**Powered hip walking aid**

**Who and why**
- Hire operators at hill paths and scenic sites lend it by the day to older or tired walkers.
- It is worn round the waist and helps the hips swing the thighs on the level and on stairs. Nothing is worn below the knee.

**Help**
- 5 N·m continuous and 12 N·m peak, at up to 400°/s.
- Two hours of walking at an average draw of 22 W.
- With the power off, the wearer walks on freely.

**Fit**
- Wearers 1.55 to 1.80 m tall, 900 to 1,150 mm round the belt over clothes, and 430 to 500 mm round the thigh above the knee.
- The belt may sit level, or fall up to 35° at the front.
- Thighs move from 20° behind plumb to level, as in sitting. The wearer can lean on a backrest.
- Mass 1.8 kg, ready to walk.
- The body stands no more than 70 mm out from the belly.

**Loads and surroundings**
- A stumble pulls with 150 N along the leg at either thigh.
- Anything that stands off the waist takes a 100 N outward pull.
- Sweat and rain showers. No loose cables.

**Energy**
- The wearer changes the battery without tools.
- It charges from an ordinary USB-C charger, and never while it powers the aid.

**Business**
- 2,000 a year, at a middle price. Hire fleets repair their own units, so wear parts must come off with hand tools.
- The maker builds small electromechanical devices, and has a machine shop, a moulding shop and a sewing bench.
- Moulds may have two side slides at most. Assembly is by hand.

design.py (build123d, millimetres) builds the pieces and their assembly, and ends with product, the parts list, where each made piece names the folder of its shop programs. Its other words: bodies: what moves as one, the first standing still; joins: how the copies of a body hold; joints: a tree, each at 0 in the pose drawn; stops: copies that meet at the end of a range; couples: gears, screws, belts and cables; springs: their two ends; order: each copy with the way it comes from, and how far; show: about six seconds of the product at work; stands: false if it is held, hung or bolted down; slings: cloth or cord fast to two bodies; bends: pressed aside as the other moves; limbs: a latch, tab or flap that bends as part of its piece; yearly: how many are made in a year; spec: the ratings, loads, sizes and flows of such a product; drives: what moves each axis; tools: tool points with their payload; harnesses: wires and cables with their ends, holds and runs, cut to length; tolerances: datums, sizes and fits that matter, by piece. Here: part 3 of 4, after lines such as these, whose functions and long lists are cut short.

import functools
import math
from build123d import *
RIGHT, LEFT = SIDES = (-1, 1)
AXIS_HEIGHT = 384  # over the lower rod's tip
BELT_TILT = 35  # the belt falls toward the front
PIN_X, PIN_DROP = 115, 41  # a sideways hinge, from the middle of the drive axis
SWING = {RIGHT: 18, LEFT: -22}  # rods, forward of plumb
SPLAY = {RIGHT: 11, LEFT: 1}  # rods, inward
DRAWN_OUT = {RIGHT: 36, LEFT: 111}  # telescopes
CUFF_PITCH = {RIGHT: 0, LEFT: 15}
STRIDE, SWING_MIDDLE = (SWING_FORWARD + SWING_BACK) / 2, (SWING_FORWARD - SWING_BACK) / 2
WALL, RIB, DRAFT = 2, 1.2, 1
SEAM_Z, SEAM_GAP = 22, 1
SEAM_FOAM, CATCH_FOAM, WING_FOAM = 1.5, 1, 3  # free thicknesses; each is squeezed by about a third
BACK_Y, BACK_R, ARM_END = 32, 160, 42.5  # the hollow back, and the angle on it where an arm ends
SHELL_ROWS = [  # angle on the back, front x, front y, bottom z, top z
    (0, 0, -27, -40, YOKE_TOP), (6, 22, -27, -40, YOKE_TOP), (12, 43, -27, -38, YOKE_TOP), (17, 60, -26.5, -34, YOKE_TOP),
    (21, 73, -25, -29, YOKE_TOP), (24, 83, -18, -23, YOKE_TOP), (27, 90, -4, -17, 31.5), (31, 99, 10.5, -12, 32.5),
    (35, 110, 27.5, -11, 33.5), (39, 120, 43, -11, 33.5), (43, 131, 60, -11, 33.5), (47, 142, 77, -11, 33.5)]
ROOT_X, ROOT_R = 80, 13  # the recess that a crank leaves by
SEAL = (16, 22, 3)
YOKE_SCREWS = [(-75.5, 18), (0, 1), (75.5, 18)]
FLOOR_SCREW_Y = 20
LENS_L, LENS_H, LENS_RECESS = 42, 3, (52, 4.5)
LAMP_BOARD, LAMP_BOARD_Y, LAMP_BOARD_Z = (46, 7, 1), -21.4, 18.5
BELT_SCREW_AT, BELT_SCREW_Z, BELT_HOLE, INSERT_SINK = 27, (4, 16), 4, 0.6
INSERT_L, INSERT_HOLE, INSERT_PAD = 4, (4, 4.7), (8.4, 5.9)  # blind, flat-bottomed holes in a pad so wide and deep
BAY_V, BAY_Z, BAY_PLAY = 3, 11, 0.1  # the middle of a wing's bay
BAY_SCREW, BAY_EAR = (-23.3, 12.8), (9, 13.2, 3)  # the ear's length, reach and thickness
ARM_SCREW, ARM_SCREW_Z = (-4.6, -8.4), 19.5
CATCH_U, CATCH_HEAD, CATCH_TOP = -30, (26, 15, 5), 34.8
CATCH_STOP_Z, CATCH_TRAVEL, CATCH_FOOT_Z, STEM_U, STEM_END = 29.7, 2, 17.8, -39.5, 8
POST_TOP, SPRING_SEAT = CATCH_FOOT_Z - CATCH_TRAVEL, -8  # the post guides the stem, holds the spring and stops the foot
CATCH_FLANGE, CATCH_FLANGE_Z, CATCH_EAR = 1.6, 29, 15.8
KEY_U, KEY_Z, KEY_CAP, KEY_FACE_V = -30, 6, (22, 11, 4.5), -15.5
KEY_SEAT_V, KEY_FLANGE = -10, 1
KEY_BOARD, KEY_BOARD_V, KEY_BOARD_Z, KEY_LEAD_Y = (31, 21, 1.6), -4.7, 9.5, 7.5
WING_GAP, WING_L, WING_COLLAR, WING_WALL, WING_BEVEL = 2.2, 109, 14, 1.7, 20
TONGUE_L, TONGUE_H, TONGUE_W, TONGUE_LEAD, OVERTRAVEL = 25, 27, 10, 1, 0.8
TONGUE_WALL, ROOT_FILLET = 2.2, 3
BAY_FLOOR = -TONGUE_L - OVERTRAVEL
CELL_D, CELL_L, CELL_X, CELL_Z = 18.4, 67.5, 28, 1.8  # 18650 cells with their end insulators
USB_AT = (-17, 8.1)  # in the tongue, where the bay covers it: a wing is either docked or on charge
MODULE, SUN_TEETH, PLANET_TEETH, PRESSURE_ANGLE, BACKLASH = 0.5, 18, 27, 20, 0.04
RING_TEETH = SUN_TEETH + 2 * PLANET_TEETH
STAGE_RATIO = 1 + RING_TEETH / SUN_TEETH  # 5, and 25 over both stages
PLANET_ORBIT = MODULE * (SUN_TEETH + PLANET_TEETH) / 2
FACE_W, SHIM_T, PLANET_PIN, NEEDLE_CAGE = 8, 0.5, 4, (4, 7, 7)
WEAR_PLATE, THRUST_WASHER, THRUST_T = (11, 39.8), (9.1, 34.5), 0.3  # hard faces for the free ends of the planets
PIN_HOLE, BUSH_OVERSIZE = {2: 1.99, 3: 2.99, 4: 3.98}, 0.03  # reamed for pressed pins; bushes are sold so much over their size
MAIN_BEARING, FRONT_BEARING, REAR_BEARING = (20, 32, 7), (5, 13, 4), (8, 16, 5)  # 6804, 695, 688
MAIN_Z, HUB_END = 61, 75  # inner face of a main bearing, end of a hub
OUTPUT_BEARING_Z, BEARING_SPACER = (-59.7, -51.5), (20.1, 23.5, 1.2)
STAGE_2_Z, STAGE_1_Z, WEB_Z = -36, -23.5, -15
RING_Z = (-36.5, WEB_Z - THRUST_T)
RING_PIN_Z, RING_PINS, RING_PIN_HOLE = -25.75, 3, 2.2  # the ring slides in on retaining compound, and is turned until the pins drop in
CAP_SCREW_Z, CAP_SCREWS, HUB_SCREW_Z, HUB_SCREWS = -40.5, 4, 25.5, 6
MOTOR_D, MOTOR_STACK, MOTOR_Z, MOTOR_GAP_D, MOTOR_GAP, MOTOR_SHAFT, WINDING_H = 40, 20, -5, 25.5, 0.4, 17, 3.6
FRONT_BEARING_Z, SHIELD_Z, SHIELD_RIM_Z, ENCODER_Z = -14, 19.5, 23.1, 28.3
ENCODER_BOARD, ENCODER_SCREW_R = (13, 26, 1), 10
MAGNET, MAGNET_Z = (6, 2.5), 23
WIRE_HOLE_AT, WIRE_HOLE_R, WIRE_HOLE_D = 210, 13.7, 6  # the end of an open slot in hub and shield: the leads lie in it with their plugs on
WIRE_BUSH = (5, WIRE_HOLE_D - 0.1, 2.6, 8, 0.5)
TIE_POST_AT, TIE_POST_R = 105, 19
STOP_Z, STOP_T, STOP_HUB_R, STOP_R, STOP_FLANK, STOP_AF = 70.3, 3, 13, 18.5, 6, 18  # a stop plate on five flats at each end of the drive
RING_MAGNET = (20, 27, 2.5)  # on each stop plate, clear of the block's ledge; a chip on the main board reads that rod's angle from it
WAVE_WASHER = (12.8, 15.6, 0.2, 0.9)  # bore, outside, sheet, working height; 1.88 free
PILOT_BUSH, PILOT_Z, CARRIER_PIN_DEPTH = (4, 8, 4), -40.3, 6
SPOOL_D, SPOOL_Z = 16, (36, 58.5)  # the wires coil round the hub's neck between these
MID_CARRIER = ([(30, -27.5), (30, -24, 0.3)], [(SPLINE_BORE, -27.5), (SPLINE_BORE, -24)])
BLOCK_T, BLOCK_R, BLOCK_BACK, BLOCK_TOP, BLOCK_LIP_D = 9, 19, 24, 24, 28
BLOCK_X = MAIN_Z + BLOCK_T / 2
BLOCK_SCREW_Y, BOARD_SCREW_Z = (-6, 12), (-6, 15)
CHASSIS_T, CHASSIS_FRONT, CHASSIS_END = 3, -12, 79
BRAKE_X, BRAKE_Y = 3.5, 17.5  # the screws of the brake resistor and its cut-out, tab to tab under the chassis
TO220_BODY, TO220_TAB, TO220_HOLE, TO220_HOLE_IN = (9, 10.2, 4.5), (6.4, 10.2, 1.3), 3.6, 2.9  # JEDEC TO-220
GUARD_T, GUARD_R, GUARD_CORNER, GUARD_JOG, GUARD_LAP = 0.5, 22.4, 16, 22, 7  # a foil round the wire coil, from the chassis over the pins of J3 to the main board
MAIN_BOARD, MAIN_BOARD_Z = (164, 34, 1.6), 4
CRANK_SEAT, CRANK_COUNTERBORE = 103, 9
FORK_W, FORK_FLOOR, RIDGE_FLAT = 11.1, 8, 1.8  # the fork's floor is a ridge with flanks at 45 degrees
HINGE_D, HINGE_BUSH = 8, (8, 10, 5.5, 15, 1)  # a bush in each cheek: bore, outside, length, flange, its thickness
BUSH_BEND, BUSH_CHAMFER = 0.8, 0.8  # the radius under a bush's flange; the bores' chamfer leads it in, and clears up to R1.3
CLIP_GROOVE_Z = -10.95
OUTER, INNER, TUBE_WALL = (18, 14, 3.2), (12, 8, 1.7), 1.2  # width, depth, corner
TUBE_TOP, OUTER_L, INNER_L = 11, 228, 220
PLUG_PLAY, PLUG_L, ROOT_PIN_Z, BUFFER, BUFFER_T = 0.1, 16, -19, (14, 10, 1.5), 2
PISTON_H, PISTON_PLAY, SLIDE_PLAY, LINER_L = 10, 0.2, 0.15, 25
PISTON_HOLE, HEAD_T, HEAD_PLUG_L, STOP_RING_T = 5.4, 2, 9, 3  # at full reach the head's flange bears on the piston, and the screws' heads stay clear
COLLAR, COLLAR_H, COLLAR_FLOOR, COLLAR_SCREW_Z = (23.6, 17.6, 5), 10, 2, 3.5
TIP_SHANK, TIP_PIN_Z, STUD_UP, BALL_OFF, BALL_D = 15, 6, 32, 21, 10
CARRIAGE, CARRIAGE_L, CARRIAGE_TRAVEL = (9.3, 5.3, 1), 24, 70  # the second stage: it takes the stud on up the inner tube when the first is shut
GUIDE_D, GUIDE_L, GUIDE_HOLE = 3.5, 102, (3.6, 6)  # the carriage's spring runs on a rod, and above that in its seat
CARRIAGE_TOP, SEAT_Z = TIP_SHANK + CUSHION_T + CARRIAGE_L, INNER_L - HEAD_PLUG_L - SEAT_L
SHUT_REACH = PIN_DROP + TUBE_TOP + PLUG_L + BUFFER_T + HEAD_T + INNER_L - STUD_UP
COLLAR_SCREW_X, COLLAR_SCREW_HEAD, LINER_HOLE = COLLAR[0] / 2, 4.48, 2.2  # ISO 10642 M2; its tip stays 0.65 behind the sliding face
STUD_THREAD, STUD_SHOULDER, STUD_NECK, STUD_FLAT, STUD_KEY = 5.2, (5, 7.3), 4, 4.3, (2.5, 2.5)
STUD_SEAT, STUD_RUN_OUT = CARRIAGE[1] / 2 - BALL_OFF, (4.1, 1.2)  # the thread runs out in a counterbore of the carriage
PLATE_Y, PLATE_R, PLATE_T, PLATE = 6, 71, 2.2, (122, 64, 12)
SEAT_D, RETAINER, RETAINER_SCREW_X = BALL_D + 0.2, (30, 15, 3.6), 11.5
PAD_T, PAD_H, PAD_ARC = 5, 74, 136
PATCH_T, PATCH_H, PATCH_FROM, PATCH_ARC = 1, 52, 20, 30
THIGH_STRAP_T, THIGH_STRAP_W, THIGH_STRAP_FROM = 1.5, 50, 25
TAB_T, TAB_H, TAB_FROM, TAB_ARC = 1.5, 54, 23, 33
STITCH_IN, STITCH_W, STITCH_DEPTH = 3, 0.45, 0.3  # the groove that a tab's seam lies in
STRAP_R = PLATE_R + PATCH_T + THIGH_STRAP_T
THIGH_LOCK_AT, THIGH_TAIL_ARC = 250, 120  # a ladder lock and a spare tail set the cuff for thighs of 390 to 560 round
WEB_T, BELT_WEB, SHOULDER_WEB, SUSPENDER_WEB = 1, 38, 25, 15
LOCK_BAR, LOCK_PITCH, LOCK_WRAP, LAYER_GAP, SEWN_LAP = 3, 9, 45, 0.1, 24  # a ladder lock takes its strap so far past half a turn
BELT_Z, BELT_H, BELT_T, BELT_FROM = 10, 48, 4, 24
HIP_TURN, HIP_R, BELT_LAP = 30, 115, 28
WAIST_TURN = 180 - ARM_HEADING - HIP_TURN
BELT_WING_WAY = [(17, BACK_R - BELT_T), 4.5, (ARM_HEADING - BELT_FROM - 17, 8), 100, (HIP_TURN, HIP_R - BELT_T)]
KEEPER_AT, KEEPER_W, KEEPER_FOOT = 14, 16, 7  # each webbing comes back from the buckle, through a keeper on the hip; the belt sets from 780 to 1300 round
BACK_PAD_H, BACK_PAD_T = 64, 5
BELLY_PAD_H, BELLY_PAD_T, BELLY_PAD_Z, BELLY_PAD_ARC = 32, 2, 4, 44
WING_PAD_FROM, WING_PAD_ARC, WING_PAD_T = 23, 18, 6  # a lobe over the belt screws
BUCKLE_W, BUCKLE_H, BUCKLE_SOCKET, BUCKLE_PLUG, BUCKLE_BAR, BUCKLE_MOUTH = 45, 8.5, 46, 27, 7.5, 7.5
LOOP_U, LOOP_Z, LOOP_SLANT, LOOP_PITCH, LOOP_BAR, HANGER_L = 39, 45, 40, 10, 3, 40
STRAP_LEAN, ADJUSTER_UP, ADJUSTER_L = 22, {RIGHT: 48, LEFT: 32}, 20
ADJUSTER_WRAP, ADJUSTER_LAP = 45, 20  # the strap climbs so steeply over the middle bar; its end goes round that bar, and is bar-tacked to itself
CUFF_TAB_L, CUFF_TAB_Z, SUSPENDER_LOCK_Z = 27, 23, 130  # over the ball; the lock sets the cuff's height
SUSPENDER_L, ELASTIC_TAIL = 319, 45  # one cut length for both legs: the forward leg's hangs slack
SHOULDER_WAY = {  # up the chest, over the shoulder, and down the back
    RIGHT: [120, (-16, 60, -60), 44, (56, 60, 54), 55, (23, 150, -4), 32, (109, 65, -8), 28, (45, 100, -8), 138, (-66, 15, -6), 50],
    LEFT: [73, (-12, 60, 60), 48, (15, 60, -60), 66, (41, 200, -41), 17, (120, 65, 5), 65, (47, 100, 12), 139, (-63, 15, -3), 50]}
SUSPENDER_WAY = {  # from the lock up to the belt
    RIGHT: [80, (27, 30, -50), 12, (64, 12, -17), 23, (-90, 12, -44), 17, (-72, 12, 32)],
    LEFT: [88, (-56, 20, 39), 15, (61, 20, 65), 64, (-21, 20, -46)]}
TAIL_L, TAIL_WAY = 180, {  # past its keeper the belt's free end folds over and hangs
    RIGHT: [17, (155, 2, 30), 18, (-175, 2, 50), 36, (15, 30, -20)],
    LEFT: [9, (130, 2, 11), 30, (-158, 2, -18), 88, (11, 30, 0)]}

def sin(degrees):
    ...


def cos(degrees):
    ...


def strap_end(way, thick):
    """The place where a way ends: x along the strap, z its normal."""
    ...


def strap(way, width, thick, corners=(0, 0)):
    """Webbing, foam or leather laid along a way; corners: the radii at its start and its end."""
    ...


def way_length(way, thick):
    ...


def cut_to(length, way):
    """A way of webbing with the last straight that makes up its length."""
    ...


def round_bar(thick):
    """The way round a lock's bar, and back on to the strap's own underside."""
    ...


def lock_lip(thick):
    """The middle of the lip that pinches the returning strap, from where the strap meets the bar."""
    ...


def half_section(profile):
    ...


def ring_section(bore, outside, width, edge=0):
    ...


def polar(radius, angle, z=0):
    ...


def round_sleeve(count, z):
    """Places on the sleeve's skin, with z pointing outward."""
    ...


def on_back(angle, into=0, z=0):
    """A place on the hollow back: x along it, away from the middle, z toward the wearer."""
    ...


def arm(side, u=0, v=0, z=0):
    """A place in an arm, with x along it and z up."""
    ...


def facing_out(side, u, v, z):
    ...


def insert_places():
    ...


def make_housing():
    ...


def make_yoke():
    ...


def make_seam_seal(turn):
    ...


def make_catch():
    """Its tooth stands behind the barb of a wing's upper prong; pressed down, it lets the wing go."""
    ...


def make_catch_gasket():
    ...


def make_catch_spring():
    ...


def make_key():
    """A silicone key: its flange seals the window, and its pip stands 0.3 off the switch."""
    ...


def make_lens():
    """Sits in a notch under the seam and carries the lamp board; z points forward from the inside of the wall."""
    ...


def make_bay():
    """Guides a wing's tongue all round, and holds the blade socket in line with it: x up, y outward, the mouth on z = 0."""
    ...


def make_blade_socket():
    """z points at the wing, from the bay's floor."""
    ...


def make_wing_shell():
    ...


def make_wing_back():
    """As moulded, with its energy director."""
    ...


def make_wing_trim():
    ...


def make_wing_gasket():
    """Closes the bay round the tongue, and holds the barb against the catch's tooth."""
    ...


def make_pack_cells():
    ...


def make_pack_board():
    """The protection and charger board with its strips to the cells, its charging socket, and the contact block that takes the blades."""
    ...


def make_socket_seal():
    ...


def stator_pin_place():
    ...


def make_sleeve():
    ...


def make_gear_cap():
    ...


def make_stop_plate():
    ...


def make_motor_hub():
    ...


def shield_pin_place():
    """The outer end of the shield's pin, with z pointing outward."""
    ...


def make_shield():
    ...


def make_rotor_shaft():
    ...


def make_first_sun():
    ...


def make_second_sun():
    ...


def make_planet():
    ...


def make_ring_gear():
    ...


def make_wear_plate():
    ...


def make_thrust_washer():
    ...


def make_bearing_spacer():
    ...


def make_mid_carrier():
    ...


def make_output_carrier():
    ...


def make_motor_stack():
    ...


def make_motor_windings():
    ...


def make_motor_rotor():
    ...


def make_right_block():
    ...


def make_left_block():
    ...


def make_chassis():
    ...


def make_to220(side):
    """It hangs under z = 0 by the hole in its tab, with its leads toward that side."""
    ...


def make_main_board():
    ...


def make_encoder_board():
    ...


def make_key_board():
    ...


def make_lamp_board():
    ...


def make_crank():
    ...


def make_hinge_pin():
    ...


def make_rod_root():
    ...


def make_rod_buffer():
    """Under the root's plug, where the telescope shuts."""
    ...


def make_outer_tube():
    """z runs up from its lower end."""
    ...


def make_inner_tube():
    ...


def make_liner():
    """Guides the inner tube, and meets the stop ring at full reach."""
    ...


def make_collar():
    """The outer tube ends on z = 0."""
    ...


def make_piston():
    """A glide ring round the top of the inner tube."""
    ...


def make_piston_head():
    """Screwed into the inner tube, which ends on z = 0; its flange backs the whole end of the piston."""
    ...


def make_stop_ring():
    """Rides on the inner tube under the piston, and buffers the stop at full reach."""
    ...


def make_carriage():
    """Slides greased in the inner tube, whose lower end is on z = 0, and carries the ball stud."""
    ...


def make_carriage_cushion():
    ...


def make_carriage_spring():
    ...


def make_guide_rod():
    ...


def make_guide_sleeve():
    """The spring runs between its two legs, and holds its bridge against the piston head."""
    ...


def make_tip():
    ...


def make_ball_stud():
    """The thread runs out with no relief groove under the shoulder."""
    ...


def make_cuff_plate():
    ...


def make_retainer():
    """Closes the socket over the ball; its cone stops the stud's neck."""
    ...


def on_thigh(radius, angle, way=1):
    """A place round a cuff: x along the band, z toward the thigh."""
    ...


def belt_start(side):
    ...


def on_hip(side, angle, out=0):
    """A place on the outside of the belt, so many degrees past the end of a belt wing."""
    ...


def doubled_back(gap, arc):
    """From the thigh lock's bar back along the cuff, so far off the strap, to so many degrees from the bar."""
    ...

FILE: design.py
def adjuster_hump():
    """How far the slide's middle bar stands in front of the outer bars, and the strap's straight between them."""
    reach, across = (ADJUSTER_L - LOOP_BAR) / 2, LOOP_BAR + 2 * WEB_T + LAYER_GAP
    rise = (reach * sin(ADJUSTER_WRAP) - across) / cos(ADJUSTER_WRAP)
    return rise, reach * cos(ADJUSTER_WRAP) + rise * sin(ADJUSTER_WRAP)


def shoulder_eye(side):
    """From a shoulder strap's front end: the sewn lap, the eye round the slide's middle bar, and down to the loop."""
    r, wrap, rise = LOOP_BAR / 2, ADJUSTER_WRAP, adjuster_hump()[0]
    front, back = ((rise + LOOP_BAR + more) / sin(wrap) for more in ((LOOP_BAR + WEB_T) * cos(wrap) - LAYER_GAP, WEB_T))
    return [ADJUSTER_LAP, (-wrap, r), front, (180, r), back, (wrap, r), ADJUSTER_UP[side] - back * cos(wrap)]


def shoulder_way(side):
    """From the eye through the loop, up through the slide over the eye, and on over the shoulder."""
    r, wrap, reach, straight = LOOP_BAR / 2, ADJUSTER_WRAP, (ADJUSTER_L - LOOP_BAR) / 2, adjuster_hump()[1]
    hump, (chest, *rest) = [(-wrap, r), straight, (2 * wrap, r + WEB_T + LAYER_GAP), straight, (-wrap, r)], SHOULDER_WAY[side]
    return [*shoulder_eye(side), (180, r), ADJUSTER_UP[side] - reach, *hump, chest - ADJUSTER_UP[side] - reach, *rest]


BACK_FLAT = on_hip(LEFT, WAIST_TURN).position  # where the belt runs straight across the back
TO_BUCKLE = BACK_FLAT.X - (BUCKLE_SOCKET + BUCKLE_PLUG) / 2 + BUCKLE_BAR
BELT_WAY = [(BELT_LAP + WAIST_TURN, HIP_R), TO_BUCKLE, *round_bar(WEB_T), TO_BUCKLE + lock_lip(WEB_T).X, (KEEPER_AT - 4 - WAIST_TURN, HIP_R + WEB_T + LAYER_GAP)]
KEEPER_STEP = (2 * WEB_T + LAYER_GAP - 3 * WEB_T * (1 - cos(60))) / sin(60)
THIGH_LOCK_ARC = math.degrees(LOCK_PITCH / (STRAP_R + LOCK_BAR / 2))
SEWN_EYE = [SEWN_LAP, *round_bar(WEB_T)[::-1]]
GUARD_JOG_R = round(((BLOCK_BACK - GUARD_R) / (1 - cos(GUARD_JOG)) - GUARD_T) / 2, 1)

BANDS = {  # way, width, thickness, corner radii at start and end
    "coil_guard": ([GUARD_R - GUARD_CORNER, (90, GUARD_CORNER - GUARD_T), BLOCK_TOP - GUARD_CORNER, (180, GUARD_R - GUARD_T),
                    (-GUARD_JOG, GUARD_JOG_R), (GUARD_JOG, GUARD_JOG_R), GUARD_LAP], SPOOL_Z[1] - SPOOL_Z[0], GUARD_T, (0, 0)),
    "cuff_pad": ([(PAD_ARC, PLATE_R - PLATE_T - PAD_T)], PAD_H, PAD_T, (14, 14)),
    "hook_patch": ([(PATCH_ARC, PLATE_R)], PATCH_H, PATCH_T, (8, 2)),
    "thigh_strap": ([(THIGH_LOCK_AT - THIGH_STRAP_FROM, STRAP_R - THIGH_STRAP_T), *doubled_back(PATCH_T, THIGH_TAIL_ARC)], THIGH_STRAP_W, THIGH_STRAP_T, (12, 0)),
    "lock_strap": ([(360 - THIGH_LOCK_AT - THIGH_LOCK_ARC - THIGH_STRAP_FROM, STRAP_R - THIGH_STRAP_T), *doubled_back(4 * LAYER_GAP, SEWN_LAP)], THIGH_STRAP_W, THIGH_STRAP_T, (12, 0)),
    "tail_patch": ([(PATCH_ARC / 2, STRAP_R)], THIGH_STRAP_W - 6, PATCH_T, (3, 3)),
    "strap_tab": ([(-TAB_ARC, STRAP_R)], TAB_H, TAB_T, (14, 3)),
    "belt_wing": (BELT_WING_WAY, BELT_H, BELT_T, (10, 4)),
    "belly_pad": ([(BELLY_PAD_ARC, BACK_R + INSERT_SINK - BELLY_PAD_T)], BELLY_PAD_H, BELLY_PAD_T, (8, 8)),
    "wing_pad": ([(WING_PAD_ARC, BACK_R - BELT_T - WING_PAD_T)], BELT_H, WING_PAD_T, (10, 10)),
    "back_pad": ([(WAIST_TURN - 1, HIP_R - BACK_PAD_T), BACK_FLAT.X - 1], BACK_PAD_H, BACK_PAD_T, (8, 8)),
    "right_belt_webbing": (BELT_WAY + cut_to(TAIL_L, TAIL_WAY[RIGHT]), BELT_WEB, WEB_T, (0, 0)),
    "left_belt_webbing": (BELT_WAY + cut_to(TAIL_L, TAIL_WAY[LEFT]), BELT_WEB, WEB_T, (0, 0)),
    "keeper": ([KEEPER_FOOT, (-60, WEB_T), KEEPER_STEP, (60, WEB_T), BELT_WEB + 1, (60, WEB_T), KEEPER_STEP, (-60, WEB_T), KEEPER_FOOT], KEEPER_W, WEB_T, (0, 0)),
    "hanger": ([HANGER_L, (180, BELT_T / 2), HANGER_L], SHOULDER_WEB, WEB_T, (0, 0)),
    "right_shoulder_strap": (shoulder_way(RIGHT), SHOULDER_WEB, WEB_T, (0, 0)),
    "left_shoulder_strap": (shoulder_way(LEFT), SHOULDER_WEB, WEB_T, (0, 0)),
    "right_suspender": (cut_to(SUSPENDER_L, SEWN_EYE + SUSPENDER_WAY[RIGHT]), SUSPENDER_WEB, WEB_T, (0, 0)),
    "left_suspender": (cut_to(SUSPENDER_L, SEWN_EYE + SUSPENDER_WAY[LEFT]), SUSPENDER_WEB, WEB_T, (0, 0)),
    "cuff_elastic": ([SUSPENDER_LOCK_Z - CUFF_TAB_Z - CUFF_TAB_L / 2 - LOCK_PITCH, *round_bar(WEB_T), ELASTIC_TAIL], SUSPENDER_WEB, WEB_T, (0, 0)),
    "cuff_tab": ([CUFF_TAB_L], SUSPENDER_WEB + 1, TAB_T, (3, 3))}


def make_coil_guard():
    return strap(*BANDS["coil_guard"])


def make_cuff_pad():
    return strap(*BANDS["cuff_pad"])


def make_hook_patch():
    return strap(*BANDS["hook_patch"])


def make_thigh_strap():
    return strap(*BANDS["thigh_strap"])


def make_lock_strap():
    return strap(*BANDS["lock_strap"])


def make_tail_patch():
    return strap(*BANDS["tail_patch"])


def tab_outline(inset=0):
    """A strap tab in the flat, smaller by so much all round."""
    way, width, thick, corners = BANDS["strap_tab"]
    with BuildSketch(mode=Mode.PRIVATE) as flat:
        with Locations((inset, 0)):
            Rectangle(way_length(way, thick) - 2 * inset, width - 2 * inset, align=(Align.MIN, Align.CENTER))
        for end, radius in zip((0, -1), corners):
            fillet(flat.vertices().group_by(Axis.X)[end], max(radius - inset, 1))
    return flat.face()


def make_strap_tab():
    ring = tab_outline(STITCH_IN) - tab_outline(STITCH_IN + STITCH_W)
    middle = strap_end([(-TAB_ARC / 2, STRAP_R)], TAB_T) * Pos(-ring.bounding_box().center().X, 0, -2 * TAB_T)
    floor = Solid.make_cylinder(STRAP_R + TAB_T - STITCH_DEPTH, 2 * TAB_H, Plane((0, -TAB_H, -STRAP_R), (-1, 0, 0), (0, 1, 0)))
    with BuildPart() as tab:
        add(strap(*BANDS["strap_tab"]))
        add((middle * Solid.extrude(ring.face(), (0, 0, 4 * TAB_T))).cut(floor), mode=Mode.SUBTRACT)
    return tab.part


def make_belt_wing():
    with BuildPart() as wing:
        add(strap(*BANDS["belt_wing"]))
        with Locations(*[belt_start(LEFT).inverse() * on_back(BELT_SCREW_AT, z=z) for z in BELT_SCREW_Z]):
            Hole(BELT_HOLE / 2, 2 * BELT_T)
    return wing.part


def make_belly_pad():
    return strap(*BANDS["belly_pad"])


def make_wing_pad():
    return strap(*BANDS["wing_pad"])


def make_back_pad():
    return strap(*BANDS["back_pad"])


def make_right_belt_webbing():
    return strap(*BANDS["right_belt_webbing"])


def make_left_belt_webbing():
    return strap(*BANDS["left_belt_webbing"])


def make_keeper():
    return strap(*BANDS["keeper"])


def make_hanger():
    return strap(*BANDS["hanger"])


def make_right_shoulder_strap():
    return strap(*BANDS["right_shoulder_strap"])


def make_left_shoulder_strap():
    return strap(*BANDS["left_shoulder_strap"])


def make_right_suspender():
    return strap(*BANDS["right_suspender"])


def make_left_suspender():
    return strap(*BANDS["left_suspender"])


def make_cuff_elastic():
    return strap(*BANDS["cuff_elastic"])


def make_cuff_tab():
    return strap(*BANDS["cuff_tab"])


# ======== Standard parts
def make_ring(bore, outside, width, edge=0):
    """A washer, bush, seal or bearing ring; with no bore, a pin or magnet."""
    with BuildPart() as ring:
        revolve(ring_section(bore, outside, width, edge))
    return ring.part


def make_inner_ring(bore, outside, width):
    return make_ring(bore, bore + 0.32 * (outside - bore), width)


def make_outer_ring(bore, outside, width):
    return make_ring(bore + 0.32 * (outside - bore) + 0.1, outside, width, 0.3)


def make_flanged_bush(bore, outside, length, flange, thick, oversize=0, bend=0):
    """The flange's underside is on z = 0; bend: the radius under a flange that is turned up from strip."""
    with BuildPart() as bush:
        revolve(half_section(([(outside + oversize, thick - length, 0.3), (outside + oversize, 0), (flange, 0), (flange, thick)], [(bore, thick - length), (bore, thick, 0.3)])))
        if bend:
            fillet(bush.edges().filter_by(GeomType.CIRCLE).filter_by_position(Axis.Z, -0.01, 0.01).sort_by(SortBy.RADIUS)[0], bend)
    return bush.part


def make_shaft_seal():
    """As sold: the rubber jacket is over its size, and the lip under it."""
    bore, outside, width = SEAL
    with BuildPart() as seal:
        revolve(half_section(([(outside + 0.2, 0, 0.3), (outside + 0.2, width, 0.3)], [(bore + 1, 0), (bore - 0.5, width / 2), (bore + 1, width)])))
    return seal.part


def make_wave_washer():
    bore, outside, sheet, high = WAVE_WASHER
    rims = [Edge.make_spline([polar(d / 2, a, (high - sheet) * (1 + cos(3 * a)) / 2) for a in range(0, 360, 10)], periodic=True) for d in (bore, outside)]
    with BuildPart() as washer:
        extrude(Face.make_surface_from_curves(*rims), sheet, dir=(0, 0, 1))
    return washer.part


def make_screw(d, length, head, key=0, point=0.12):
    """head: rows (diameter, z) upward; key: across the flats of its socket, or 0 for a cross recess."""
    top = head[-1][1]
    with BuildPart() as screw:
        revolve(half_section(([(max(d - 2 * point * d, 0.4), -length), (d, point * d - length), *head], [(0, -length), (0, top)])))
        with BuildSketch(Plane.XY.offset(top)):
            if key:
                RegularPolygon(key / 2, 6, major_radius=False)
            else:
                Rectangle(d, d / 4)
                Rectangle(d / 4, d)
        extrude(amount=-0.55 * (top - head[0][1]), mode=Mode.SUBTRACT)
    return screw.part


def make_button_screw(d, length):
    return make_screw(d, length, [(d, 0), (1.89 * d, 0), (1.89 * d, 0.08 * d), (1.72 * d, 0.22 * d), (1.3 * d, 0.42 * d), (0.8 * d, 0.55 * d)], key=d - 1)


def make_pan_screw(d, length, point=0.12):
    return make_screw(d, length, [(d, 0), (d + 2, 0), (d + 2, 0.42 * d), (d + 0.5, 0.82 * d)], point=point)


def make_insert():
    with BuildPart() as insert:
        revolve(Pos(0, 0, -INSERT_L) * ring_section(3, 4, INSERT_L))
    return insert.part


def make_e_clip():
    with BuildPart() as clip:
        with BuildSketch():
            Circle(6)
            Circle(3, mode=Mode.SUBTRACT)
            Rectangle(7, 5.26, align=(Align.MIN, Align.CENTER), mode=Mode.SUBTRACT)
        extrude(amount=0.7)
    return clip.part


def make_circlip():
    with BuildPart() as clip:
        with BuildSketch():
            with Locations((0, 0.5)):
                Circle(11.6)
            Rectangle(11.6, 14, align=(Align.CENTER, Align.MAX))  # lugs
            Circle(13.5, mode=Mode.INTERSECT)
            Circle(9.5, mode=Mode.SUBTRACT)
            Rectangle(3.6, 14, align=(Align.CENTER, Align.MAX), mode=Mode.SUBTRACT)
            with Locations((-3.8, -10.9), (3.8, -10.9)):
                Circle(1, mode=Mode.SUBTRACT)
        extrude(amount=1.2)
    return clip.part


def make_strap_loop():
    """Its lower bar lies on the y axis."""
    with BuildPart() as loop:
        with BuildSketch(Plane.XZ):
            with Locations((LOOP_PITCH / 2, 0)):
                SlotCenterToCenter(LOOP_PITCH, LOOP_BAR + 1)
        extrude(amount=SHOULDER_WEB / 2 + 3.5, both=True)
        fillet(loop.faces().filter_by(Axis.Y).edges(), 1)
        Box(4 * LOOP_PITCH, SHOULDER_WEB + 1, 2 * LOOP_BAR, mode=Mode.SUBTRACT)
        with Locations((0, 0), (LOOP_PITCH, 0)):
            Cylinder(LOOP_BAR / 2, SHOULDER_WEB + 2, rotation=(90, 0, 0))
    return loop.part


def make_adjuster():
    """A three-bar slide: the strap's eye is sewn round the middle bar; its running part goes under the outer bars and over the eye."""
    reach, out, rise = (ADJUSTER_L - LOOP_BAR) / 2, -LOOP_BAR - WEB_T, adjuster_hump()[0]
    with BuildPart() as slide:
        with Locations((0, 0, out - rise / 2)):
            Box(ADJUSTER_L + 1, SHOULDER_WEB + 7, LOOP_BAR + rise + 1)
        fillet(slide.edges(), 1.5)
        Box(2 * ADJUSTER_L, SHOULDER_WEB + 1, ADJUSTER_L, mode=Mode.SUBTRACT)
        with Locations((-reach, 0, out), (0, 0, out - rise), (reach, 0, out)):
            Cylinder(LOOP_BAR / 2, SHOULDER_WEB + 2, rotation=(90, 0, 0))
    return slide.part


def lock_bars(width, thick, *more):
    return [Solid.make_cylinder(LOCK_BAR / 2, width + 2, Plane(Vector(at) - (0, width / 2 + 1, 0), z_dir=(0, 1, 0))) for at in ((0, 0, -LOCK_BAR / 2), lock_lip(thick), *more)]


def make_ladder_lock(width, thick):
    """The loaded strap comes along x, and pinches its own tail against the lip; the fixed strap is sewn round the last bar."""
    start, end = lock_lip(thick).X - LOCK_BAR, LOCK_PITCH + LOCK_BAR
    with BuildPart() as lock:
        with Locations(((start + end) / 2, 0, -LOCK_BAR / 2 - thick / 2)):
            Box(end - start, width + 7, 2 * LOCK_BAR)
        fillet(lock.edges(), 1.5)
        Box(4 * LOCK_PITCH, width + 1, 6 * LOCK_BAR, mode=Mode.SUBTRACT)
        add(lock_bars(width, thick, (LOCK_PITCH, 0, -LOCK_BAR / 2)))
    return lock.part


def buckle_half(length, taper):
    """From the joint at x = 0 to a thinner end with a ladder lock."""
    way, high = math.copysign(1, length), BUCKLE_H / 2
    with BuildPart(mode=Mode.PRIVATE) as half:
        with BuildSketch(Plane.XZ):
            top = [(way * 0.05, high), (length - way * taper, high), (length, 0.66 * high)]
            Polygon(*top, *[(x, -z) for x, z in top[::-1]], align=None)
        extrude(amount=BUCKLE_W / 2, both=True)
        fillet(half.edges().filter_by(Axis.Z).sort_by_distance((length, 0, 0))[:2], 2)
        with Locations((length, 0)):
            Box(2 * (BUCKLE_BAR + 1.5 * LOCK_BAR), BELT_WEB + 1, BUCKLE_H, mode=Mode.SUBTRACT)
        add([Plane((length - way * BUCKLE_BAR, 0, WEB_T - high), (-way, 0, 0), (0, 0, -1)) * bar for bar in lock_bars(BELT_WEB, WEB_T)])
    return half.part


def make_buckle_socket():
    with BuildPart() as socket:
        add(buckle_half(-BUCKLE_SOCKET, 19))
        Box(60, BUCKLE_W - 7, BUCKLE_H - 3.4, mode=Mode.SUBTRACT)
        with Locations((-BUCKLE_MOUTH - 9, -BUCKLE_W / 2), (-BUCKLE_MOUTH - 9, BUCKLE_W / 2)):
            Box(18, 12, BUCKLE_H, mode=Mode.SUBTRACT)  # where fingers reach the prongs
    return socket.part


def make_buckle_plug():
    arm_y = BUCKLE_W / 2 - 3.7
    with BuildPart() as plug:
        add(buckle_half(BUCKLE_PLUG, 18))
        with BuildSketch():
            Polygon((1, arm_y - 4), (1, arm_y), (-BUCKLE_MOUTH - 0.2, arm_y), (-BUCKLE_MOUTH - 0.2, BUCKLE_W / 2), (-18, arm_y + 2), (-28, 10), (-28, 7), (-18, arm_y - 4), align=None)
            mirror(about=Plane.XZ)
            with Locations((-11, 0)):
                Rectangle(24, 5)
        extrude(amount=BUCKLE_H / 2 - 1.9, both=True)
    return plug.part


# ======== Places
HIP_AXIS = Pos(0, 0, AXIS_HEIGHT)
WAIST = HIP_AXIS * Rot(BELT_TILT, 0, 0)
CASE = HIP_AXIS * Rot(-SWING[LEFT], 0, 0) * Rot(0, 90, 0)
STRIDE_NOW = SWING[RIGHT] - SWING[LEFT]
OUTPUT, MIDDLE, ROTOR = (CASE * Rot(0, 0, -STRIDE_NOW * STAGE_RATIO**k) for k in range(3))
PLANET_RATIO = -RING_TEETH / PLANET_TEETH  # on its pin, for one turn of its carrier
SHIELD_PLACE = CASE * Rot(0, 0, WIRE_HOLE_AT)
ENCODER_PLACE = SHIELD_PLACE * Pos(0, 0, ENCODER_Z)
FRAME = WAIST * Plane.YZ.location  # the blocks' axes
BACK = WAIST * Pos((BUCKLE_SOCKET - BUCKLE_PLUG) / 2, BACK_FLAT.Y + BUCKLE_H / 2, BELT_Z) * Rot(-90, 0, 0)
MAIN_BOARD_PLACE = WAIST * Plane((0, BLOCK_BACK, MAIN_BOARD_Z), (-1, 0, 0), (0, 1, 0)).location
PLANET_PLACES = [carrier * Rot(0, 0, 120 * k) * Pos(PLANET_ORBIT, 0, z) * Rot(0, 0, -STRIDE_NOW * turns * PLANET_RATIO)
                 for carrier, z, turns in ((MIDDLE, STAGE_1_Z, STAGE_RATIO), (OUTPUT, STAGE_2_Z, 1)) for k in range(3)]


def handed(side):
    return Rot(0, 0, 90 - 90 * side)


def stop_place(side):
    return (CASE if side == LEFT else OUTPUT) * Rot(0, 0, SWING_MIDDLE) * Rot(90 - 90 * side, 0, 0) * Pos(0, 0, STOP_Z)


def brake_place(side):
    return WAIST * Pos(side * BRAKE_X, BRAKE_Y, BLOCK_TOP)


def crank_place(side):
    return HIP_AXIS * Rot(-SWING[side], 0, 0) * Pos(side * PIN_X, 0, 0)


def rod_place(side, z=0):
    return crank_place(side) * Pos(0, 0, -PIN_DROP) * Rot(0, side * SPLAY[side], 0) * Pos(0, 0, z)


def collar_place(side, z=0):
    return rod_place(side, z - TUBE_TOP - OUTER_L)


def tip_place(side, z=0):
    return rod_place(side, z + PIN_DROP - SHUT_REACH - STUD_UP - DRAWN_OUT[side])


def cuff_place(side):
    return tip_place(side, STUD_UP) * Pos(0, BALL_OFF, 0) * Rot(-CUFF_PITCH[side], 0, 0)


def wing_place(side):
    return WAIST * facing_out(side, 0, BAY_V, BAY_Z)


def bay_place(side, u=0):
    return wing_place(side) * Plane.YZ.offset(u).location


def hanger_place(side):
    """The middle of a strap loop's lower bar, over the belt wing: x up the strap, z toward the wearer."""
    return WAIST * belt_start(side) * strap_end(BELT_WING_WAY[:3], BELT_T) * Pos(LOOP_U, side * (BELT_Z - LOOP_Z), BELT_T / 2) * Rot(0, 0, side * (LOOP_SLANT - 90))


def loop_place(side, up=0):
    return hanger_place(side) * Pos((BELT_T - LOOP_BAR) / 2, 0, 0) * Rot(0, -STRAP_LEAN, 0) * Pos(up, 0, 0)


def shoulder_start(side):
    return loop_place(side, LOOP_PITCH) * Pos(0, 0, LOOP_BAR / 2 + WEB_T) * Rot(0, 180, 0) * strap_end(shoulder_eye(side), WEB_T).inverse()


def over_cuff(side, z, toward_thigh=0):
    """A place over a cuff pad's middle: x up, z toward the thigh."""
    return cuff_place(side) * Plane((0, PLATE_Y + PLATE_T + PAD_T + toward_thigh, z), (0, 0, 1), (0, 1, 0)).location


def suspender_start(side):
    return over_cuff(side, SUSPENDER_LOCK_Z, TAB_T) * strap_end(SEWN_EYE, WEB_T).inverse()


def round_cuff(side, radius, angle, way=1):
    """A place round a cuff, counted from the front by the inner side of the thigh."""
    return cuff_place(side) * on_thigh(radius, -side * angle, -side * way)


def thigh_lock_place(side):
    return round_cuff(side, STRAP_R + LOCK_BAR / 2, THIGH_LOCK_AT) * Rot(0, -THIGH_LOCK_ARC / 2, 0) * Pos(0, 0, LOCK_BAR / 2)


def keeper_place(side):
    return WAIST * on_hip(side, KEEPER_AT, WEB_T) * Rot(0, 0, 90) * Pos(-strap_end(BANDS["keeper"][0], WEB_T).position.X / 2, 0, 0)


if __name__ == "__main__":
    catch, catch_spring, key, key_board, blade_socket = make_catch(), make_catch_spring(), make_key(), make_key_board(), make_blade_socket()
    wing_shell, wing_back, wing_trim, pack_cells, pack_board = make_wing_shell(), make_wing_back(), make_wing_trim(), make_pack_cells(), make_pack_board()
    crank, hinge_pin, rod_root, outer_tube, inner_tube = make_crank(), make_hinge_pin(), make_rod_root(), make_outer_tube(), make_inner_tube()
    liner, collar, piston, tip, planet = make_liner(), make_collar(), make_piston(), make_tip(), make_planet()
    ball_stud, cuff_plate, retainer, cuff_pad, hook_patch = make_ball_stud(), make_cuff_plate(), make_retainer(), make_cuff_pad(), make_hook_patch()
    thigh_strap, lock_strap, strap_tab, cuff_tab, cuff_elastic = make_thigh_strap(), make_lock_strap(), make_strap_tab(), make_cuff_tab(), make_cuff_elastic()
    tail_patch, thigh_lock, suspender_lock = make_tail_patch(), make_ladder_lock(THIGH_STRAP_W, THIGH_STRAP_T), make_ladder_lock(SUSPENDER_WEB, WEB_T)
    belt_wing, wing_pad, back_pad, keeper = make_belt_wing(), make_wing_pad(), make_back_pad(), make_keeper()
    hanger, strap_loop, adjuster = make_hanger(), make_strap_loop(), make_adjuster()
    main_inner, main_outer, shaft_seal = make_inner_ring(*MAIN_BEARING), make_outer_ring(*MAIN_BEARING), make_shaft_seal()
    first_pin, second_pin, shim = make_ring(0, PLANET_PIN, 12, 0.3), make_ring(0, PLANET_PIN, 14, 0.3), make_ring(PLANET_PIN + 0.05, 10, SHIM_T)
    ring_pin, root_pin = make_ring(0, 2, 4, 0.2), make_ring(0, 3, OUTER[0], 0.3)
    piston_head, stop_ring, carriage, carriage_cushion = make_piston_head(), make_stop_ring(), make_carriage(), make_carriage_cushion()
    carriage_spring, guide_rod, guide_sleeve, tip_pin = make_carriage_spring(), make_guide_rod(), make_guide_sleeve(), make_ring(0, 2, INNER[0], 0.2)
    stop_plate, ring_magnet, needle_cage, rod_buffer = make_stop_plate(), make_ring(*RING_MAGNET, 0.15), make_ring(*NEEDLE_CAGE, 0.2), make_rod_buffer()
    hinge_bush, e_clip = make_flanged_bush(*HINGE_BUSH, BUSH_OVERSIZE, BUSH_BEND), make_e_clip()
    insert, spacer, washer = make_insert(), make_ring(3.2, BELT_HOLE, BELT_T), make_ring(3.2, 9, 0.8)
    catch_gasket, wing_gasket, socket_seal, tab_screw = make_catch_gasket(), make_wing_gasket(), make_socket_seal(), make_button_screw(3, 5)
    sleeve_screw, frame_screw, belt_screw = make_button_screw(2.5, 5), make_button_screw(2.5, 6), make_button_screw(3, 8)
    small_screw, tapping_screw = make_pan_screw(2, 4), make_pan_screw(2.2, 9.5, point=0.8)
    chassis_screw, collar_screw = make_button_screw(2.5, 8), make_screw(2, 5, [(2, -1.24), (COLLAR_SCREW_HEAD, 0)], key=1.3)
    bay, bay_screw = make_bay(), make_screw(2.9, 13, [(2.9, 0), (5.5, 0), (5.5, 1.4), (3.6, 2.4)], point=0.8)
    crank_screw = make_screw(5, 50, [(5, 0), (8.5, 0), (8.5, 4.5), (7.7, 5)], key=4)
    FORWARD, UNDER = Rot(90, 0, 0), Rot(180, 0, 0)
    bearing_places = [CASE * Pos(0, 0, z) for z in (-MAIN_Z - MAIN_BEARING[2], MAIN_Z, *OUTPUT_BEARING_Z)]

    assembly = Compound(children=[
        WAIST * make_housing(),  # Housing-1
        WAIST * make_yoke(),  # Yoke-1
        WAIST * Pos(0, 0, SEAM_Z) * make_seam_seal(180),  # Front seam seal-1
        WAIST * Pos(0, 0, SEAM_Z) * make_seam_seal(0),  # Rear seam seal-1
        *[WAIST * Pos(*at, BLOCK_TOP + CHASSIS_T + WALL) * sleeve_screw for at in YOKE_SCREWS],  # Yoke screw
        *[WAIST * Pos(side * BLOCK_X, FLOOR_SCREW_Y, -BLOCK_R - WALL) * UNDER * frame_screw for side in SIDES],  # Floor screw
        *[WAIST * arm(side, *ARM_SCREW, ARM_SCREW_Z) * UNDER * tapping_screw for side in SIDES],  # Arm screw
        *[WAIST * arm(side, CATCH_U, BAY_V) * catch for side in SIDES],  # Catch
        *[WAIST * arm(side, CATCH_U, BAY_V, CATCH_FLANGE_Z) * catch_gasket for side in SIDES],  # Catch gasket
        *[WAIST * arm(side, STEM_U, BAY_V, SPRING_SEAT) * catch_spring for side in SIDES],  # Catch spring
        *[WAIST * facing_out(side, KEY_U, KEY_SEAT_V, KEY_Z) * key for side in SIDES],  # Key
        *[WAIST * facing_out(side, KEY_U, KEY_BOARD_V, KEY_BOARD_Z) * handed(side) * key_board for side in SIDES],  # Key board
        *[bay_place(side) * bay for side in SIDES],  # Bay
        *[WAIST * arm(side, *BAY_SCREW, BAY_Z + BAY_EAR[2] / 2 + 0.04) * bay_screw for side in SIDES],  # Bay screw
        *[bay_place(side, BAY_FLOOR) * blade_socket for side in SIDES],  # Blade socket
        WAIST * Pos(0, SHELL_ROWS[0][2] + WALL, SEAM_Z - LENS_H / 2) * FORWARD * make_lens(),  # Lens-1
        WAIST * Pos(0, LAMP_BOARD_Y, LAMP_BOARD_Z) * FORWARD * make_lamp_board(),  # Lamp board-1
        *[FRAME * Pos(0, 0, side * (ROOT_X - SEAL[2] / 2) - SEAL[2] / 2) * shaft_seal for side in SIDES],  # Shaft seal

        *[wing_place(side) * wing_shell for side in SIDES],  # Wing shell
        *[wing_place(side) * wing_back for side in SIDES],  # Wing back
        *[wing_place(side) * wing_trim for side in SIDES],  # Wing trim
        *[bay_place(side, WING_GAP - WING_FOAM) * wing_gasket for side in SIDES],  # Wing gasket
        *[wing_place(side) * Pos(CELL_X, 0, CELL_Z) * pack_cells for side in SIDES],  # Pack cells
        *[wing_place(side) * pack_board for side in SIDES],  # Pack protection
        *[wing_place(side) * Pos(*USB_AT, (TONGUE_W - TONGUE_WALL) / 2) * socket_seal for side in SIDES],  # Socket seal

        WAIST * Pos(0, 0, BLOCK_TOP) * make_chassis(),  # Chassis-1
        FRAME * Pos(0, 0, -MAIN_Z) * make_right_block(),  # Right block-1
        FRAME * Pos(0, 0, MAIN_Z) * make_left_block(),  # Left block-1
        *[WAIST * Pos(side * BLOCK_X, y, BLOCK_TOP + CHASSIS_T) * chassis_screw for side in SIDES for y in BLOCK_SCREW_Y],  # Chassis screw
        brake_place(LEFT) * make_to220(LEFT),  # Brake resistor-1
        brake_place(RIGHT) * make_to220(RIGHT),  # Brake cut-out-1
        *[brake_place(side) * Pos(0, 0, -TO220_TAB[2]) * UNDER * tab_screw for side in SIDES],  # Tab screw
        WAIST * Plane((sum(SPOOL_Z) / 2, 0, BLOCK_TOP), (0, -1, 0), (0, 0, -1)).location * make_coil_guard(),  # Coil guard-1
        MAIN_BOARD_PLACE * make_main_board(),  # Main board-1
        *[MAIN_BOARD_PLACE * Pos(side * BLOCK_X, z - MAIN_BOARD_Z, MAIN_BOARD[2]) * frame_screw for side in SIDES for z in BOARD_SCREW_Z],  # Board screw
        *[place * main_inner for place in bearing_places],  # Main bearing inner
        *[place * main_outer for place in bearing_places],  # Main bearing outer

        CASE * make_sleeve(),  # Sleeve-1
        CASE * make_gear_cap(),  # Gear cap-1
        CASE * make_motor_hub(),  # Motor hub-1
        *[CASE * place * sleeve_screw for place in round_sleeve(CAP_SCREWS, CAP_SCREW_Z)],  # Cap screw
        *[CASE * place * sleeve_screw for place in round_sleeve(HUB_SCREWS, HUB_SCREW_Z)],  # Hub screw
        CASE * Pos(polar(TIE_POST_R, TIE_POST_AT, SPOOL_Z[0] - 4)) * make_ring(0, 2, 12, 0.2),  # Tie post-1
        SHIELD_PLACE * Pos(WIRE_HOLE_R, 0, SPOOL_Z[0]) * make_flanged_bush(*WIRE_BUSH),  # Wire grommet-1
        CASE * stator_pin_place() * UNDER * make_ring(0, 2, 3, 0.2),  # Stator pin-1
        SHIELD_PLACE * shield_pin_place() * UNDER * ring_pin,  # Shield pin-1

        CASE * Pos(0, 0, MOTOR_Z) * make_motor_stack(),  # Motor stator-1
        CASE * Pos(0, 0, MOTOR_Z) * make_motor_windings(),  # Motor windings-1
        ROTOR * Pos(0, 0, MOTOR_Z) * make_motor_rotor(),  # Motor rotor-1
        ROTOR * make_rotor_shaft(),  # Rotor shaft-1
        ROTOR * Pos(0, 0, MAGNET_Z) * make_ring(0, *MAGNET, 0.15),  # Encoder magnet-1
        CASE * Pos(0, 0, FRONT_BEARING_Z) * make_inner_ring(*FRONT_BEARING),  # Front bearing inner-1
        CASE * Pos(0, 0, FRONT_BEARING_Z) * make_outer_ring(*FRONT_BEARING),  # Front bearing outer-1
        CASE * Pos(0, 0, SHIELD_Z) * make_inner_ring(*REAR_BEARING),  # Rear bearing inner-1
        CASE * Pos(0, 0, SHIELD_Z) * make_outer_ring(*REAR_BEARING),  # Rear bearing outer-1
        CASE * Pos(0, 0, SHIELD_Z + REAR_BEARING[2]) * make_wave_washer(),  # Wave washer-1
        SHIELD_PLACE * make_shield(),  # Shield-1
        ENCODER_PLACE * make_encoder_board(),  # Encoder board-1
        *[SHIELD_PLACE * Pos(0, side * ENCODER_SCREW_R, ENCODER_Z + ENCODER_BOARD[2]) * small_screw for side in SIDES],  # Encoder screw

        CASE * make_ring_gear(),  # Ring gear-1
        *[CASE * place * UNDER * ring_pin for place in round_sleeve(RING_PINS, RING_PIN_Z)],  # Ring pin
        ROTOR * Pos(0, 0, STAGE_1_Z) * make_first_sun(),  # First sun-1
        *[place * planet for place in PLANET_PLACES],  # Planet
        *[place * Pos(0, 0, -SHIM_T) * shim for place in PLANET_PLACES],  # Planet shim
        *[place * Pos(0, 0, (FACE_W - NEEDLE_CAGE[2]) / 2) * needle_cage for place in PLANET_PLACES],  # Needle cage
        CASE * Pos(0, 0, RING_Z[1]) * make_wear_plate(),  # Wear plate-1
        MIDDLE * Pos(0, 0, MID_CARRIER[0][0][1] - THRUST_T) * make_thrust_washer(),  # Thrust washer-1
        *[place * Pos(0, 0, FACE_W) * UNDER * first_pin for place in PLANET_PLACES[:3]],  # First planet pin
        *[place * Pos(0, 0, FACE_W) * UNDER * second_pin for place in PLANET_PLACES[3:]],  # Second planet pin
        MIDDLE * make_mid_carrier(),  # Mid carrier-1
        MIDDLE * make_second_sun(),  # Second sun-1
        OUTPUT * make_output_carrier(),  # Output carrier-1
        OUTPUT * Pos(0, 0, PILOT_Z) * make_ring(PILOT_BUSH[0], PILOT_BUSH[1] + BUSH_OVERSIZE, PILOT_BUSH[2], 0.2),  # Pilot bush-1
        OUTPUT * Pos(0, 0, -MAIN_Z) * make_circlip(),  # Circlip-1
        OUTPUT * Pos(0, 0, OUTPUT_BEARING_Z[0] + MAIN_BEARING[2]) * make_bearing_spacer(),  # Bearing spacer-1
        *[stop_place(side) * stop_plate for side in SIDES],  # Stop plate
        *[stop_place(side) * Pos(0, 0, STOP_T) * ring_magnet for side in SIDES],  # Ring magnet

        *[crank_place(side) * handed(side) * crank for side in SIDES],  # Crank
        *[HIP_AXIS * Rot(0, side * 90, 0) * Pos(0, 0, CRANK_SEAT) * crank_screw for side in SIDES],  # Crank screw
        *[rod_place(side) * FORWARD * hinge_pin for side in SIDES],  # Hinge pin
        *[rod_place(side) * FORWARD * Pos(0, 0, CLIP_GROOVE_Z) * e_clip for side in SIDES],  # Hinge clip
        *[rod_place(side) * Rot(face * 90, 0, 0) * Pos(0, 0, -FORK_W / 2) * hinge_bush for side in SIDES for face in SIDES],  # Hinge bush
        *[rod_place(side) * handed(side) * rod_root for side in SIDES],  # Rod root
        *[rod_place(side, ROOT_PIN_Z) * Rot(0, 90, 0) * Pos(0, 0, -OUTER[0] / 2) * root_pin for side in SIDES],  # Root pin
        *[rod_place(side, -TUBE_TOP - PLUG_L - BUFFER_T) * rod_buffer for side in SIDES],  # Rod buffer
        *[collar_place(side) * outer_tube for side in SIDES],  # Outer tube
        *[collar_place(side) * liner for side in SIDES],  # Liner
        *[collar_place(side) * collar for side in SIDES],  # Collar
        *[collar_place(side, COLLAR_SCREW_Z) * Rot(0, face * 90, 0) * Pos(0, 0, COLLAR_SCREW_X) * collar_screw for side in SIDES for face in SIDES],  # Collar screw
        *[tip_place(side) * inner_tube for side in SIDES],  # Inner tube
        *[tip_place(side, INNER_L - PISTON_H) * piston for side in SIDES],  # Piston
        *[tip_place(side, INNER_L - PISTON_H / 2) * Rot(0, face * 90, 0) * Pos(0, 0, INNER[0] / 2) * sleeve_screw for side in SIDES for face in SIDES],  # Piston screw
        *[tip_place(side, INNER_L) * piston_head for side in SIDES],  # Piston head
        *[tip_place(side, INNER_L - PISTON_H - STOP_RING_T) * stop_ring for side in SIDES],  # Stop ring
        *[tip_place(side) * tip for side in SIDES],  # Tip
        *[tip_place(side, TIP_PIN_Z) * Rot(0, 90, 0) * Pos(0, 0, -INNER[0] / 2) * tip_pin for side in SIDES],  # Tip pin
        *[tip_place(side, TIP_SHANK) * carriage_cushion for side in SIDES],  # Carriage cushion
        *[tip_place(side) * carriage for side in SIDES],  # Carriage
        *[tip_place(side, CARRIAGE_TOP - GUIDE_HOLE[1]) * guide_rod for side in SIDES],  # Guide rod
        *[tip_place(side, CARRIAGE_TOP) * carriage_spring for side in SIDES],  # Carriage spring
        *[tip_place(side, SEAT_Z) * guide_sleeve for side in SIDES],  # Guide sleeve
        *[tip_place(side, STUD_UP) * Pos(0, BALL_OFF, 0) * Rot(-90, 0, 0) * ball_stud for side in SIDES],  # Ball stud

        *[cuff_place(side) * cuff_plate for side in SIDES],  # Cuff plate
        *[cuff_place(side) * FORWARD * retainer for side in SIDES],  # Retainer
        *[cuff_place(side) * FORWARD * Pos(end * RETAINER_SCREW_X, 0, RETAINER[2]) * tapping_screw for side in SIDES for end in SIDES],  # Retainer screw
        *[cuff_place(side) * on_thigh(PLATE_R - PLATE_T, -PAD_ARC / 2) * cuff_pad for side in SIDES],  # Cuff pad
        *[cuff_place(side) * on_thigh(PLATE_R + PATCH_T, end * PATCH_FROM, end) * hook_patch for side in SIDES for end in SIDES],  # Hook patch
        *[round_cuff(side, STRAP_R, THIGH_STRAP_FROM) * thigh_strap for side in SIDES],  # Thigh strap
        *[round_cuff(side, STRAP_R, -THIGH_STRAP_FROM, -1) * lock_strap for side in SIDES],  # Lock strap
        *[thigh_lock_place(side) * thigh_lock for side in SIDES],  # Thigh lock
        *[round_cuff(side, STRAP_R + PATCH_T, THIGH_LOCK_AT - THIGH_TAIL_ARC + 2) * tail_patch for side in SIDES],  # Tail patch
        *[cuff_place(side) * on_thigh(STRAP_R, end * TAB_FROM, end) * UNDER * strap_tab for side in SIDES for end in SIDES],  # Strap tab

        *[WAIST * place * insert for place in insert_places()],  # Belt insert
        *[WAIST * place * spacer for place in insert_places()],  # Belt spacer
        *[WAIST * place * Pos(0, 0, BELT_T) * washer for place in insert_places()],  # Belt washer
        *[WAIST * place * Pos(0, 0, BELT_T + 0.8) * belt_screw for place in insert_places()],  # Belt screw
        *[WAIST * belt_start(side) * belt_wing for side in SIDES],  # Belt wing
        WAIST * on_back(-BELLY_PAD_ARC / 2, INSERT_SINK, BELLY_PAD_Z) * handed(RIGHT) * make_belly_pad(),  # Belly pad-1
        *[WAIST * on_back(side * WING_PAD_FROM, -BELT_T, BELT_Z) * wing_pad for side in SIDES],  # Wing pad
        WAIST * on_hip(RIGHT, -BELT_LAP, WEB_T) * make_right_belt_webbing(),  # Right belt webbing-1
        WAIST * on_hip(LEFT, -BELT_LAP, WEB_T) * make_left_belt_webbing(),  # Left belt webbing-1
        *[keeper_place(side) * keeper for side in SIDES],  # Keeper
        *[WAIST * on_hip(side, 1) * back_pad for side in SIDES],  # Back pad
        BACK * make_buckle_socket(),  # Buckle socket-1
        BACK * make_buckle_plug(),  # Buckle plug-1
        *[hanger_place(side) * Pos(-HANGER_L, 0, -BELT_T / 2 - WEB_T) * hanger for side in SIDES],  # Hanger
        *[loop_place(side) * strap_loop for side in SIDES],  # Strap loop
        *[loop_place(side, LOOP_PITCH + ADJUSTER_UP[side]) * adjuster for side in SIDES],  # Adjuster
        shoulder_start(RIGHT) * make_right_shoulder_strap(),  # Right shoulder strap-1
        shoulder_start(LEFT) * make_left_shoulder_strap(),  # Left shoulder strap-1
        suspender_start(RIGHT) * make_right_suspender(),  # Right suspender-1
        suspender_start(LEFT) * make_left_suspender(),  # Left suspender-1
        *[over_cuff(side, SUSPENDER_LOCK_Z - LOCK_PITCH, TAB_T) * suspender_lock for side in SIDES],  # Suspender lock
        *[over_cuff(side, CUFF_TAB_Z + CUFF_TAB_L / 2, TAB_T) * cuff_elastic for side in SIDES],  # Cuff elastic
        *[over_cuff(side, CUFF_TAB_Z) * cuff_tab for side in SIDES],  # Cuff tab
    ])


# ======== The product
def spot(place, *at):
    return [round(v, 3) for v in (place * Pos(Vector(*at))).position]


def heading(place, *way):
    return [round(v, 5) for v in ((place * Pos(Vector(*way))).position - place.position)]


def copies(name, *numbers):
    return [f"{name}-{n}" for n in numbers]


def put(what, place=None, way=(0, 0, 1), travel=30, **more):
    step = {"put": [what] if isinstance(what, str) else what, **more}
    return step if place is None else {**step, "from": heading(place, way), "travel": travel}


def made(material, finish, *names, **more):
    return {name: {"folder": name.lower().replace(" ", "_"), "material": material, "finish": finish, **more} for name in names}


def bought(what, *names, **more):
    return {name: {"bought": what, **more} for name in names}


ALU, GEAR_STEEL, CASE_PLASTIC = "aluminium 7075-T6", "case-hardening steel 16MnCr5", "PC-ABS V0"
MOTOR = "frameless torque motor 40 x 20, bore 17, 14.4 V 4.2 A, 0.45 ohm, 0.25 N m rated, 0.7 N m peak, 10k NTC in the winding"
PACK = "lithium-ion pack, 2 x 18650 in series, 7.2 V 3.35 Ah, 15 A peak, with blade contacts, thermistor, and a board for protection, balancing and USB-C charging"
BUCKLE = "slim side-release belt buckle for 38 mm webbing, with a ladder lock at each end, acetal"
PIECES = {
    **made(CASE_PLASTIC, "#333336 plastic", "Housing"),
    **made(CASE_PLASTIC, "#85909b plastic", "Yoke"),
    **made(CASE_PLASTIC, "#2c3644 plastic", "Wing shell", "Wing back"),
    **made("ABS", "#dcc94e plastic", "Wing trim"),
    **made("PA6-GF30", "#f4623a plastic", "Catch"),
    **made("PA6-GF30 V0", "#26262a plastic", "Bay"),
    **made("foam", "black rubber", "Catch gasket", "Wing gasket"),
    **made("silicone", "#f4623a rubber", "Key"),
    **made("PC", "clear", "Lens"),
    **made("stainless steel 304", "stainless steel", "Catch spring", "Carriage spring", "Bearing spacer"),
    **made("FR4", "green", "Main board", "Encoder board", "Key board", "Lamp board"),
    **made("aluminium 6061-T6", "#202022 anodised aluminium", "Chassis", "Right block", "Left block"),
    **made(ALU, "#202022 anodised aluminium", "Sleeve", "Gear cap", "Motor hub"),  # black, to radiate the motor's heat to the shells
    **made("aluminium 6061-T6", "aluminium", "Shield", "Piston head"),
    **made(ALU, "aluminium", "Output carrier", "Stop plate"),
    **made("spring steel", "steel", "Wear plate", "Thrust washer"),
    **made("PET", "white plastic", "Coil guard", flexible=True),
    **made(GEAR_STEEL, "steel", "First sun", "Second sun", "Planet"),
    **made("alloy steel 42CrMo4", "steel", "Ring gear", "Mid carrier"),
    **made("stainless steel 303", "stainless steel", "Rotor shaft"),
    **made("stainless steel 420", "stainless steel", "Hinge pin"),
    **made("stainless steel 420", "stainless steel", "Ball stud",  # hardened
           threads=[{"male": True, "d": 4, "pitch": 0.7, "from": [0, 0, STUD_SEAT - STUD_RUN_OUT[1]], "to": [0, 0, STUD_SEAT - STUD_THREAD]}]),
    **made(ALU, "#5d7890 anodised aluminium", "Crank"),
    **made(ALU, "#3f6f9a anodised aluminium", "Rod root"),
    **made("aluminium 6061-T6", "#3f6f9a anodised aluminium", "Outer tube", "Inner tube"),
    **made("aluminium 6061-T6", "#e8c25a anodised aluminium", "Tip"),
    **made("phosphor bronze", "bronze", "Carriage",
           threads=[{"male": False, "d": 4, "pitch": 0.7, "from": [0, CARRIAGE[1] / 2 - STUD_RUN_OUT[1], STUD_UP], "to": [0, -CARRIAGE[1] / 2, STUD_UP]}]),
    **made("aluminium 6061-T6", "anodised aluminium", "Guide rod"),
    **made("acetal (POM)", "white plastic", "Guide sleeve"),
    **made("acetal (POM)", "#e8c25a plastic", "Collar"),
    **made("PTFE", "white plastic", "Liner", "Piston"),  # a filled bearing grade
    **made("rubber NBR", "black rubber", "Rod buffer", "Stop ring", "Carriage cushion"),
    **made("PA6", "#4a4c55 plastic", "Cuff plate"),
    **made("PA6-GF30", "#4a4c55 plastic", "Retainer"),
    **made("fabric", "#a3a8bc fabric", "Cuff pad"),
    **made("fabric", "#6e6e78 fabric", "Belly pad", "Wing pad"),
    **made("fabric", "#17171a fabric", "Back pad"),
    **made("fabric", "#6e6e78 fabric", "Belt wing", "Thigh strap", "Lock strap", "Hanger", "Right shoulder strap", "Left shoulder strap"),
    **made("fabric", "#6b7378 fabric", "Right belt webbing", "Left belt webbing"),
    **made("fabric", "#17171a fabric", "Hook patch", "Tail patch", "Cuff elastic"),
    **made("fabric", "#4c484e fabric", "Right suspender", "Left suspender"),
    **made("fabric", "#f4743a fabric", "Cuff tab", "Keeper"),
    **made("leather", "#e8b080 leather", "Strap tab"),
    **bought(MOTOR, "Motor stator", material="steel", finish="blackened steel", grams=88),
    **bought(MOTOR, "Motor windings", material="copper", finish="copper", grams=26),
    **bought(MOTOR, "Motor rotor", material="steel", finish="steel", grams=43),
    **bought(PACK, "Pack cells", finish="#2f7fc1 plastic", grams=95),
    **bought(PACK, "Pack protection", finish="#1d5c34 plastic", grams=5),
    **bought("sealing ring for a waterproof USB Type-C socket, cord 0.8, silicone", "Socket seal", material="silicone", finish="black rubber", grams=0.02),
    **bought("battery blade connector, 2 poles, 5 mm pitch, 15 A, solder tags", "Blade socket", finish="black plastic", grams=1.2),
    **bought("thick-film power resistor, TO-220, 10 ohm, 50 W on a heat sink, insulated tab", "Brake resistor", finish="black plastic", grams=2),
    **bought("bimetal thermostat, TO-220, normally closed, opens at 75 C, 24 V 3 A, insulated tab", "Brake cut-out", finish="black plastic", grams=2),
    **bought("BEARING 6804", "Main bearing inner", "Main bearing outer"),
    **bought("BEARING 695", "Front bearing inner", "Front bearing outer"),
    **bought("BEARING 688", "Rear bearing inner", "Rear bearing outer"),
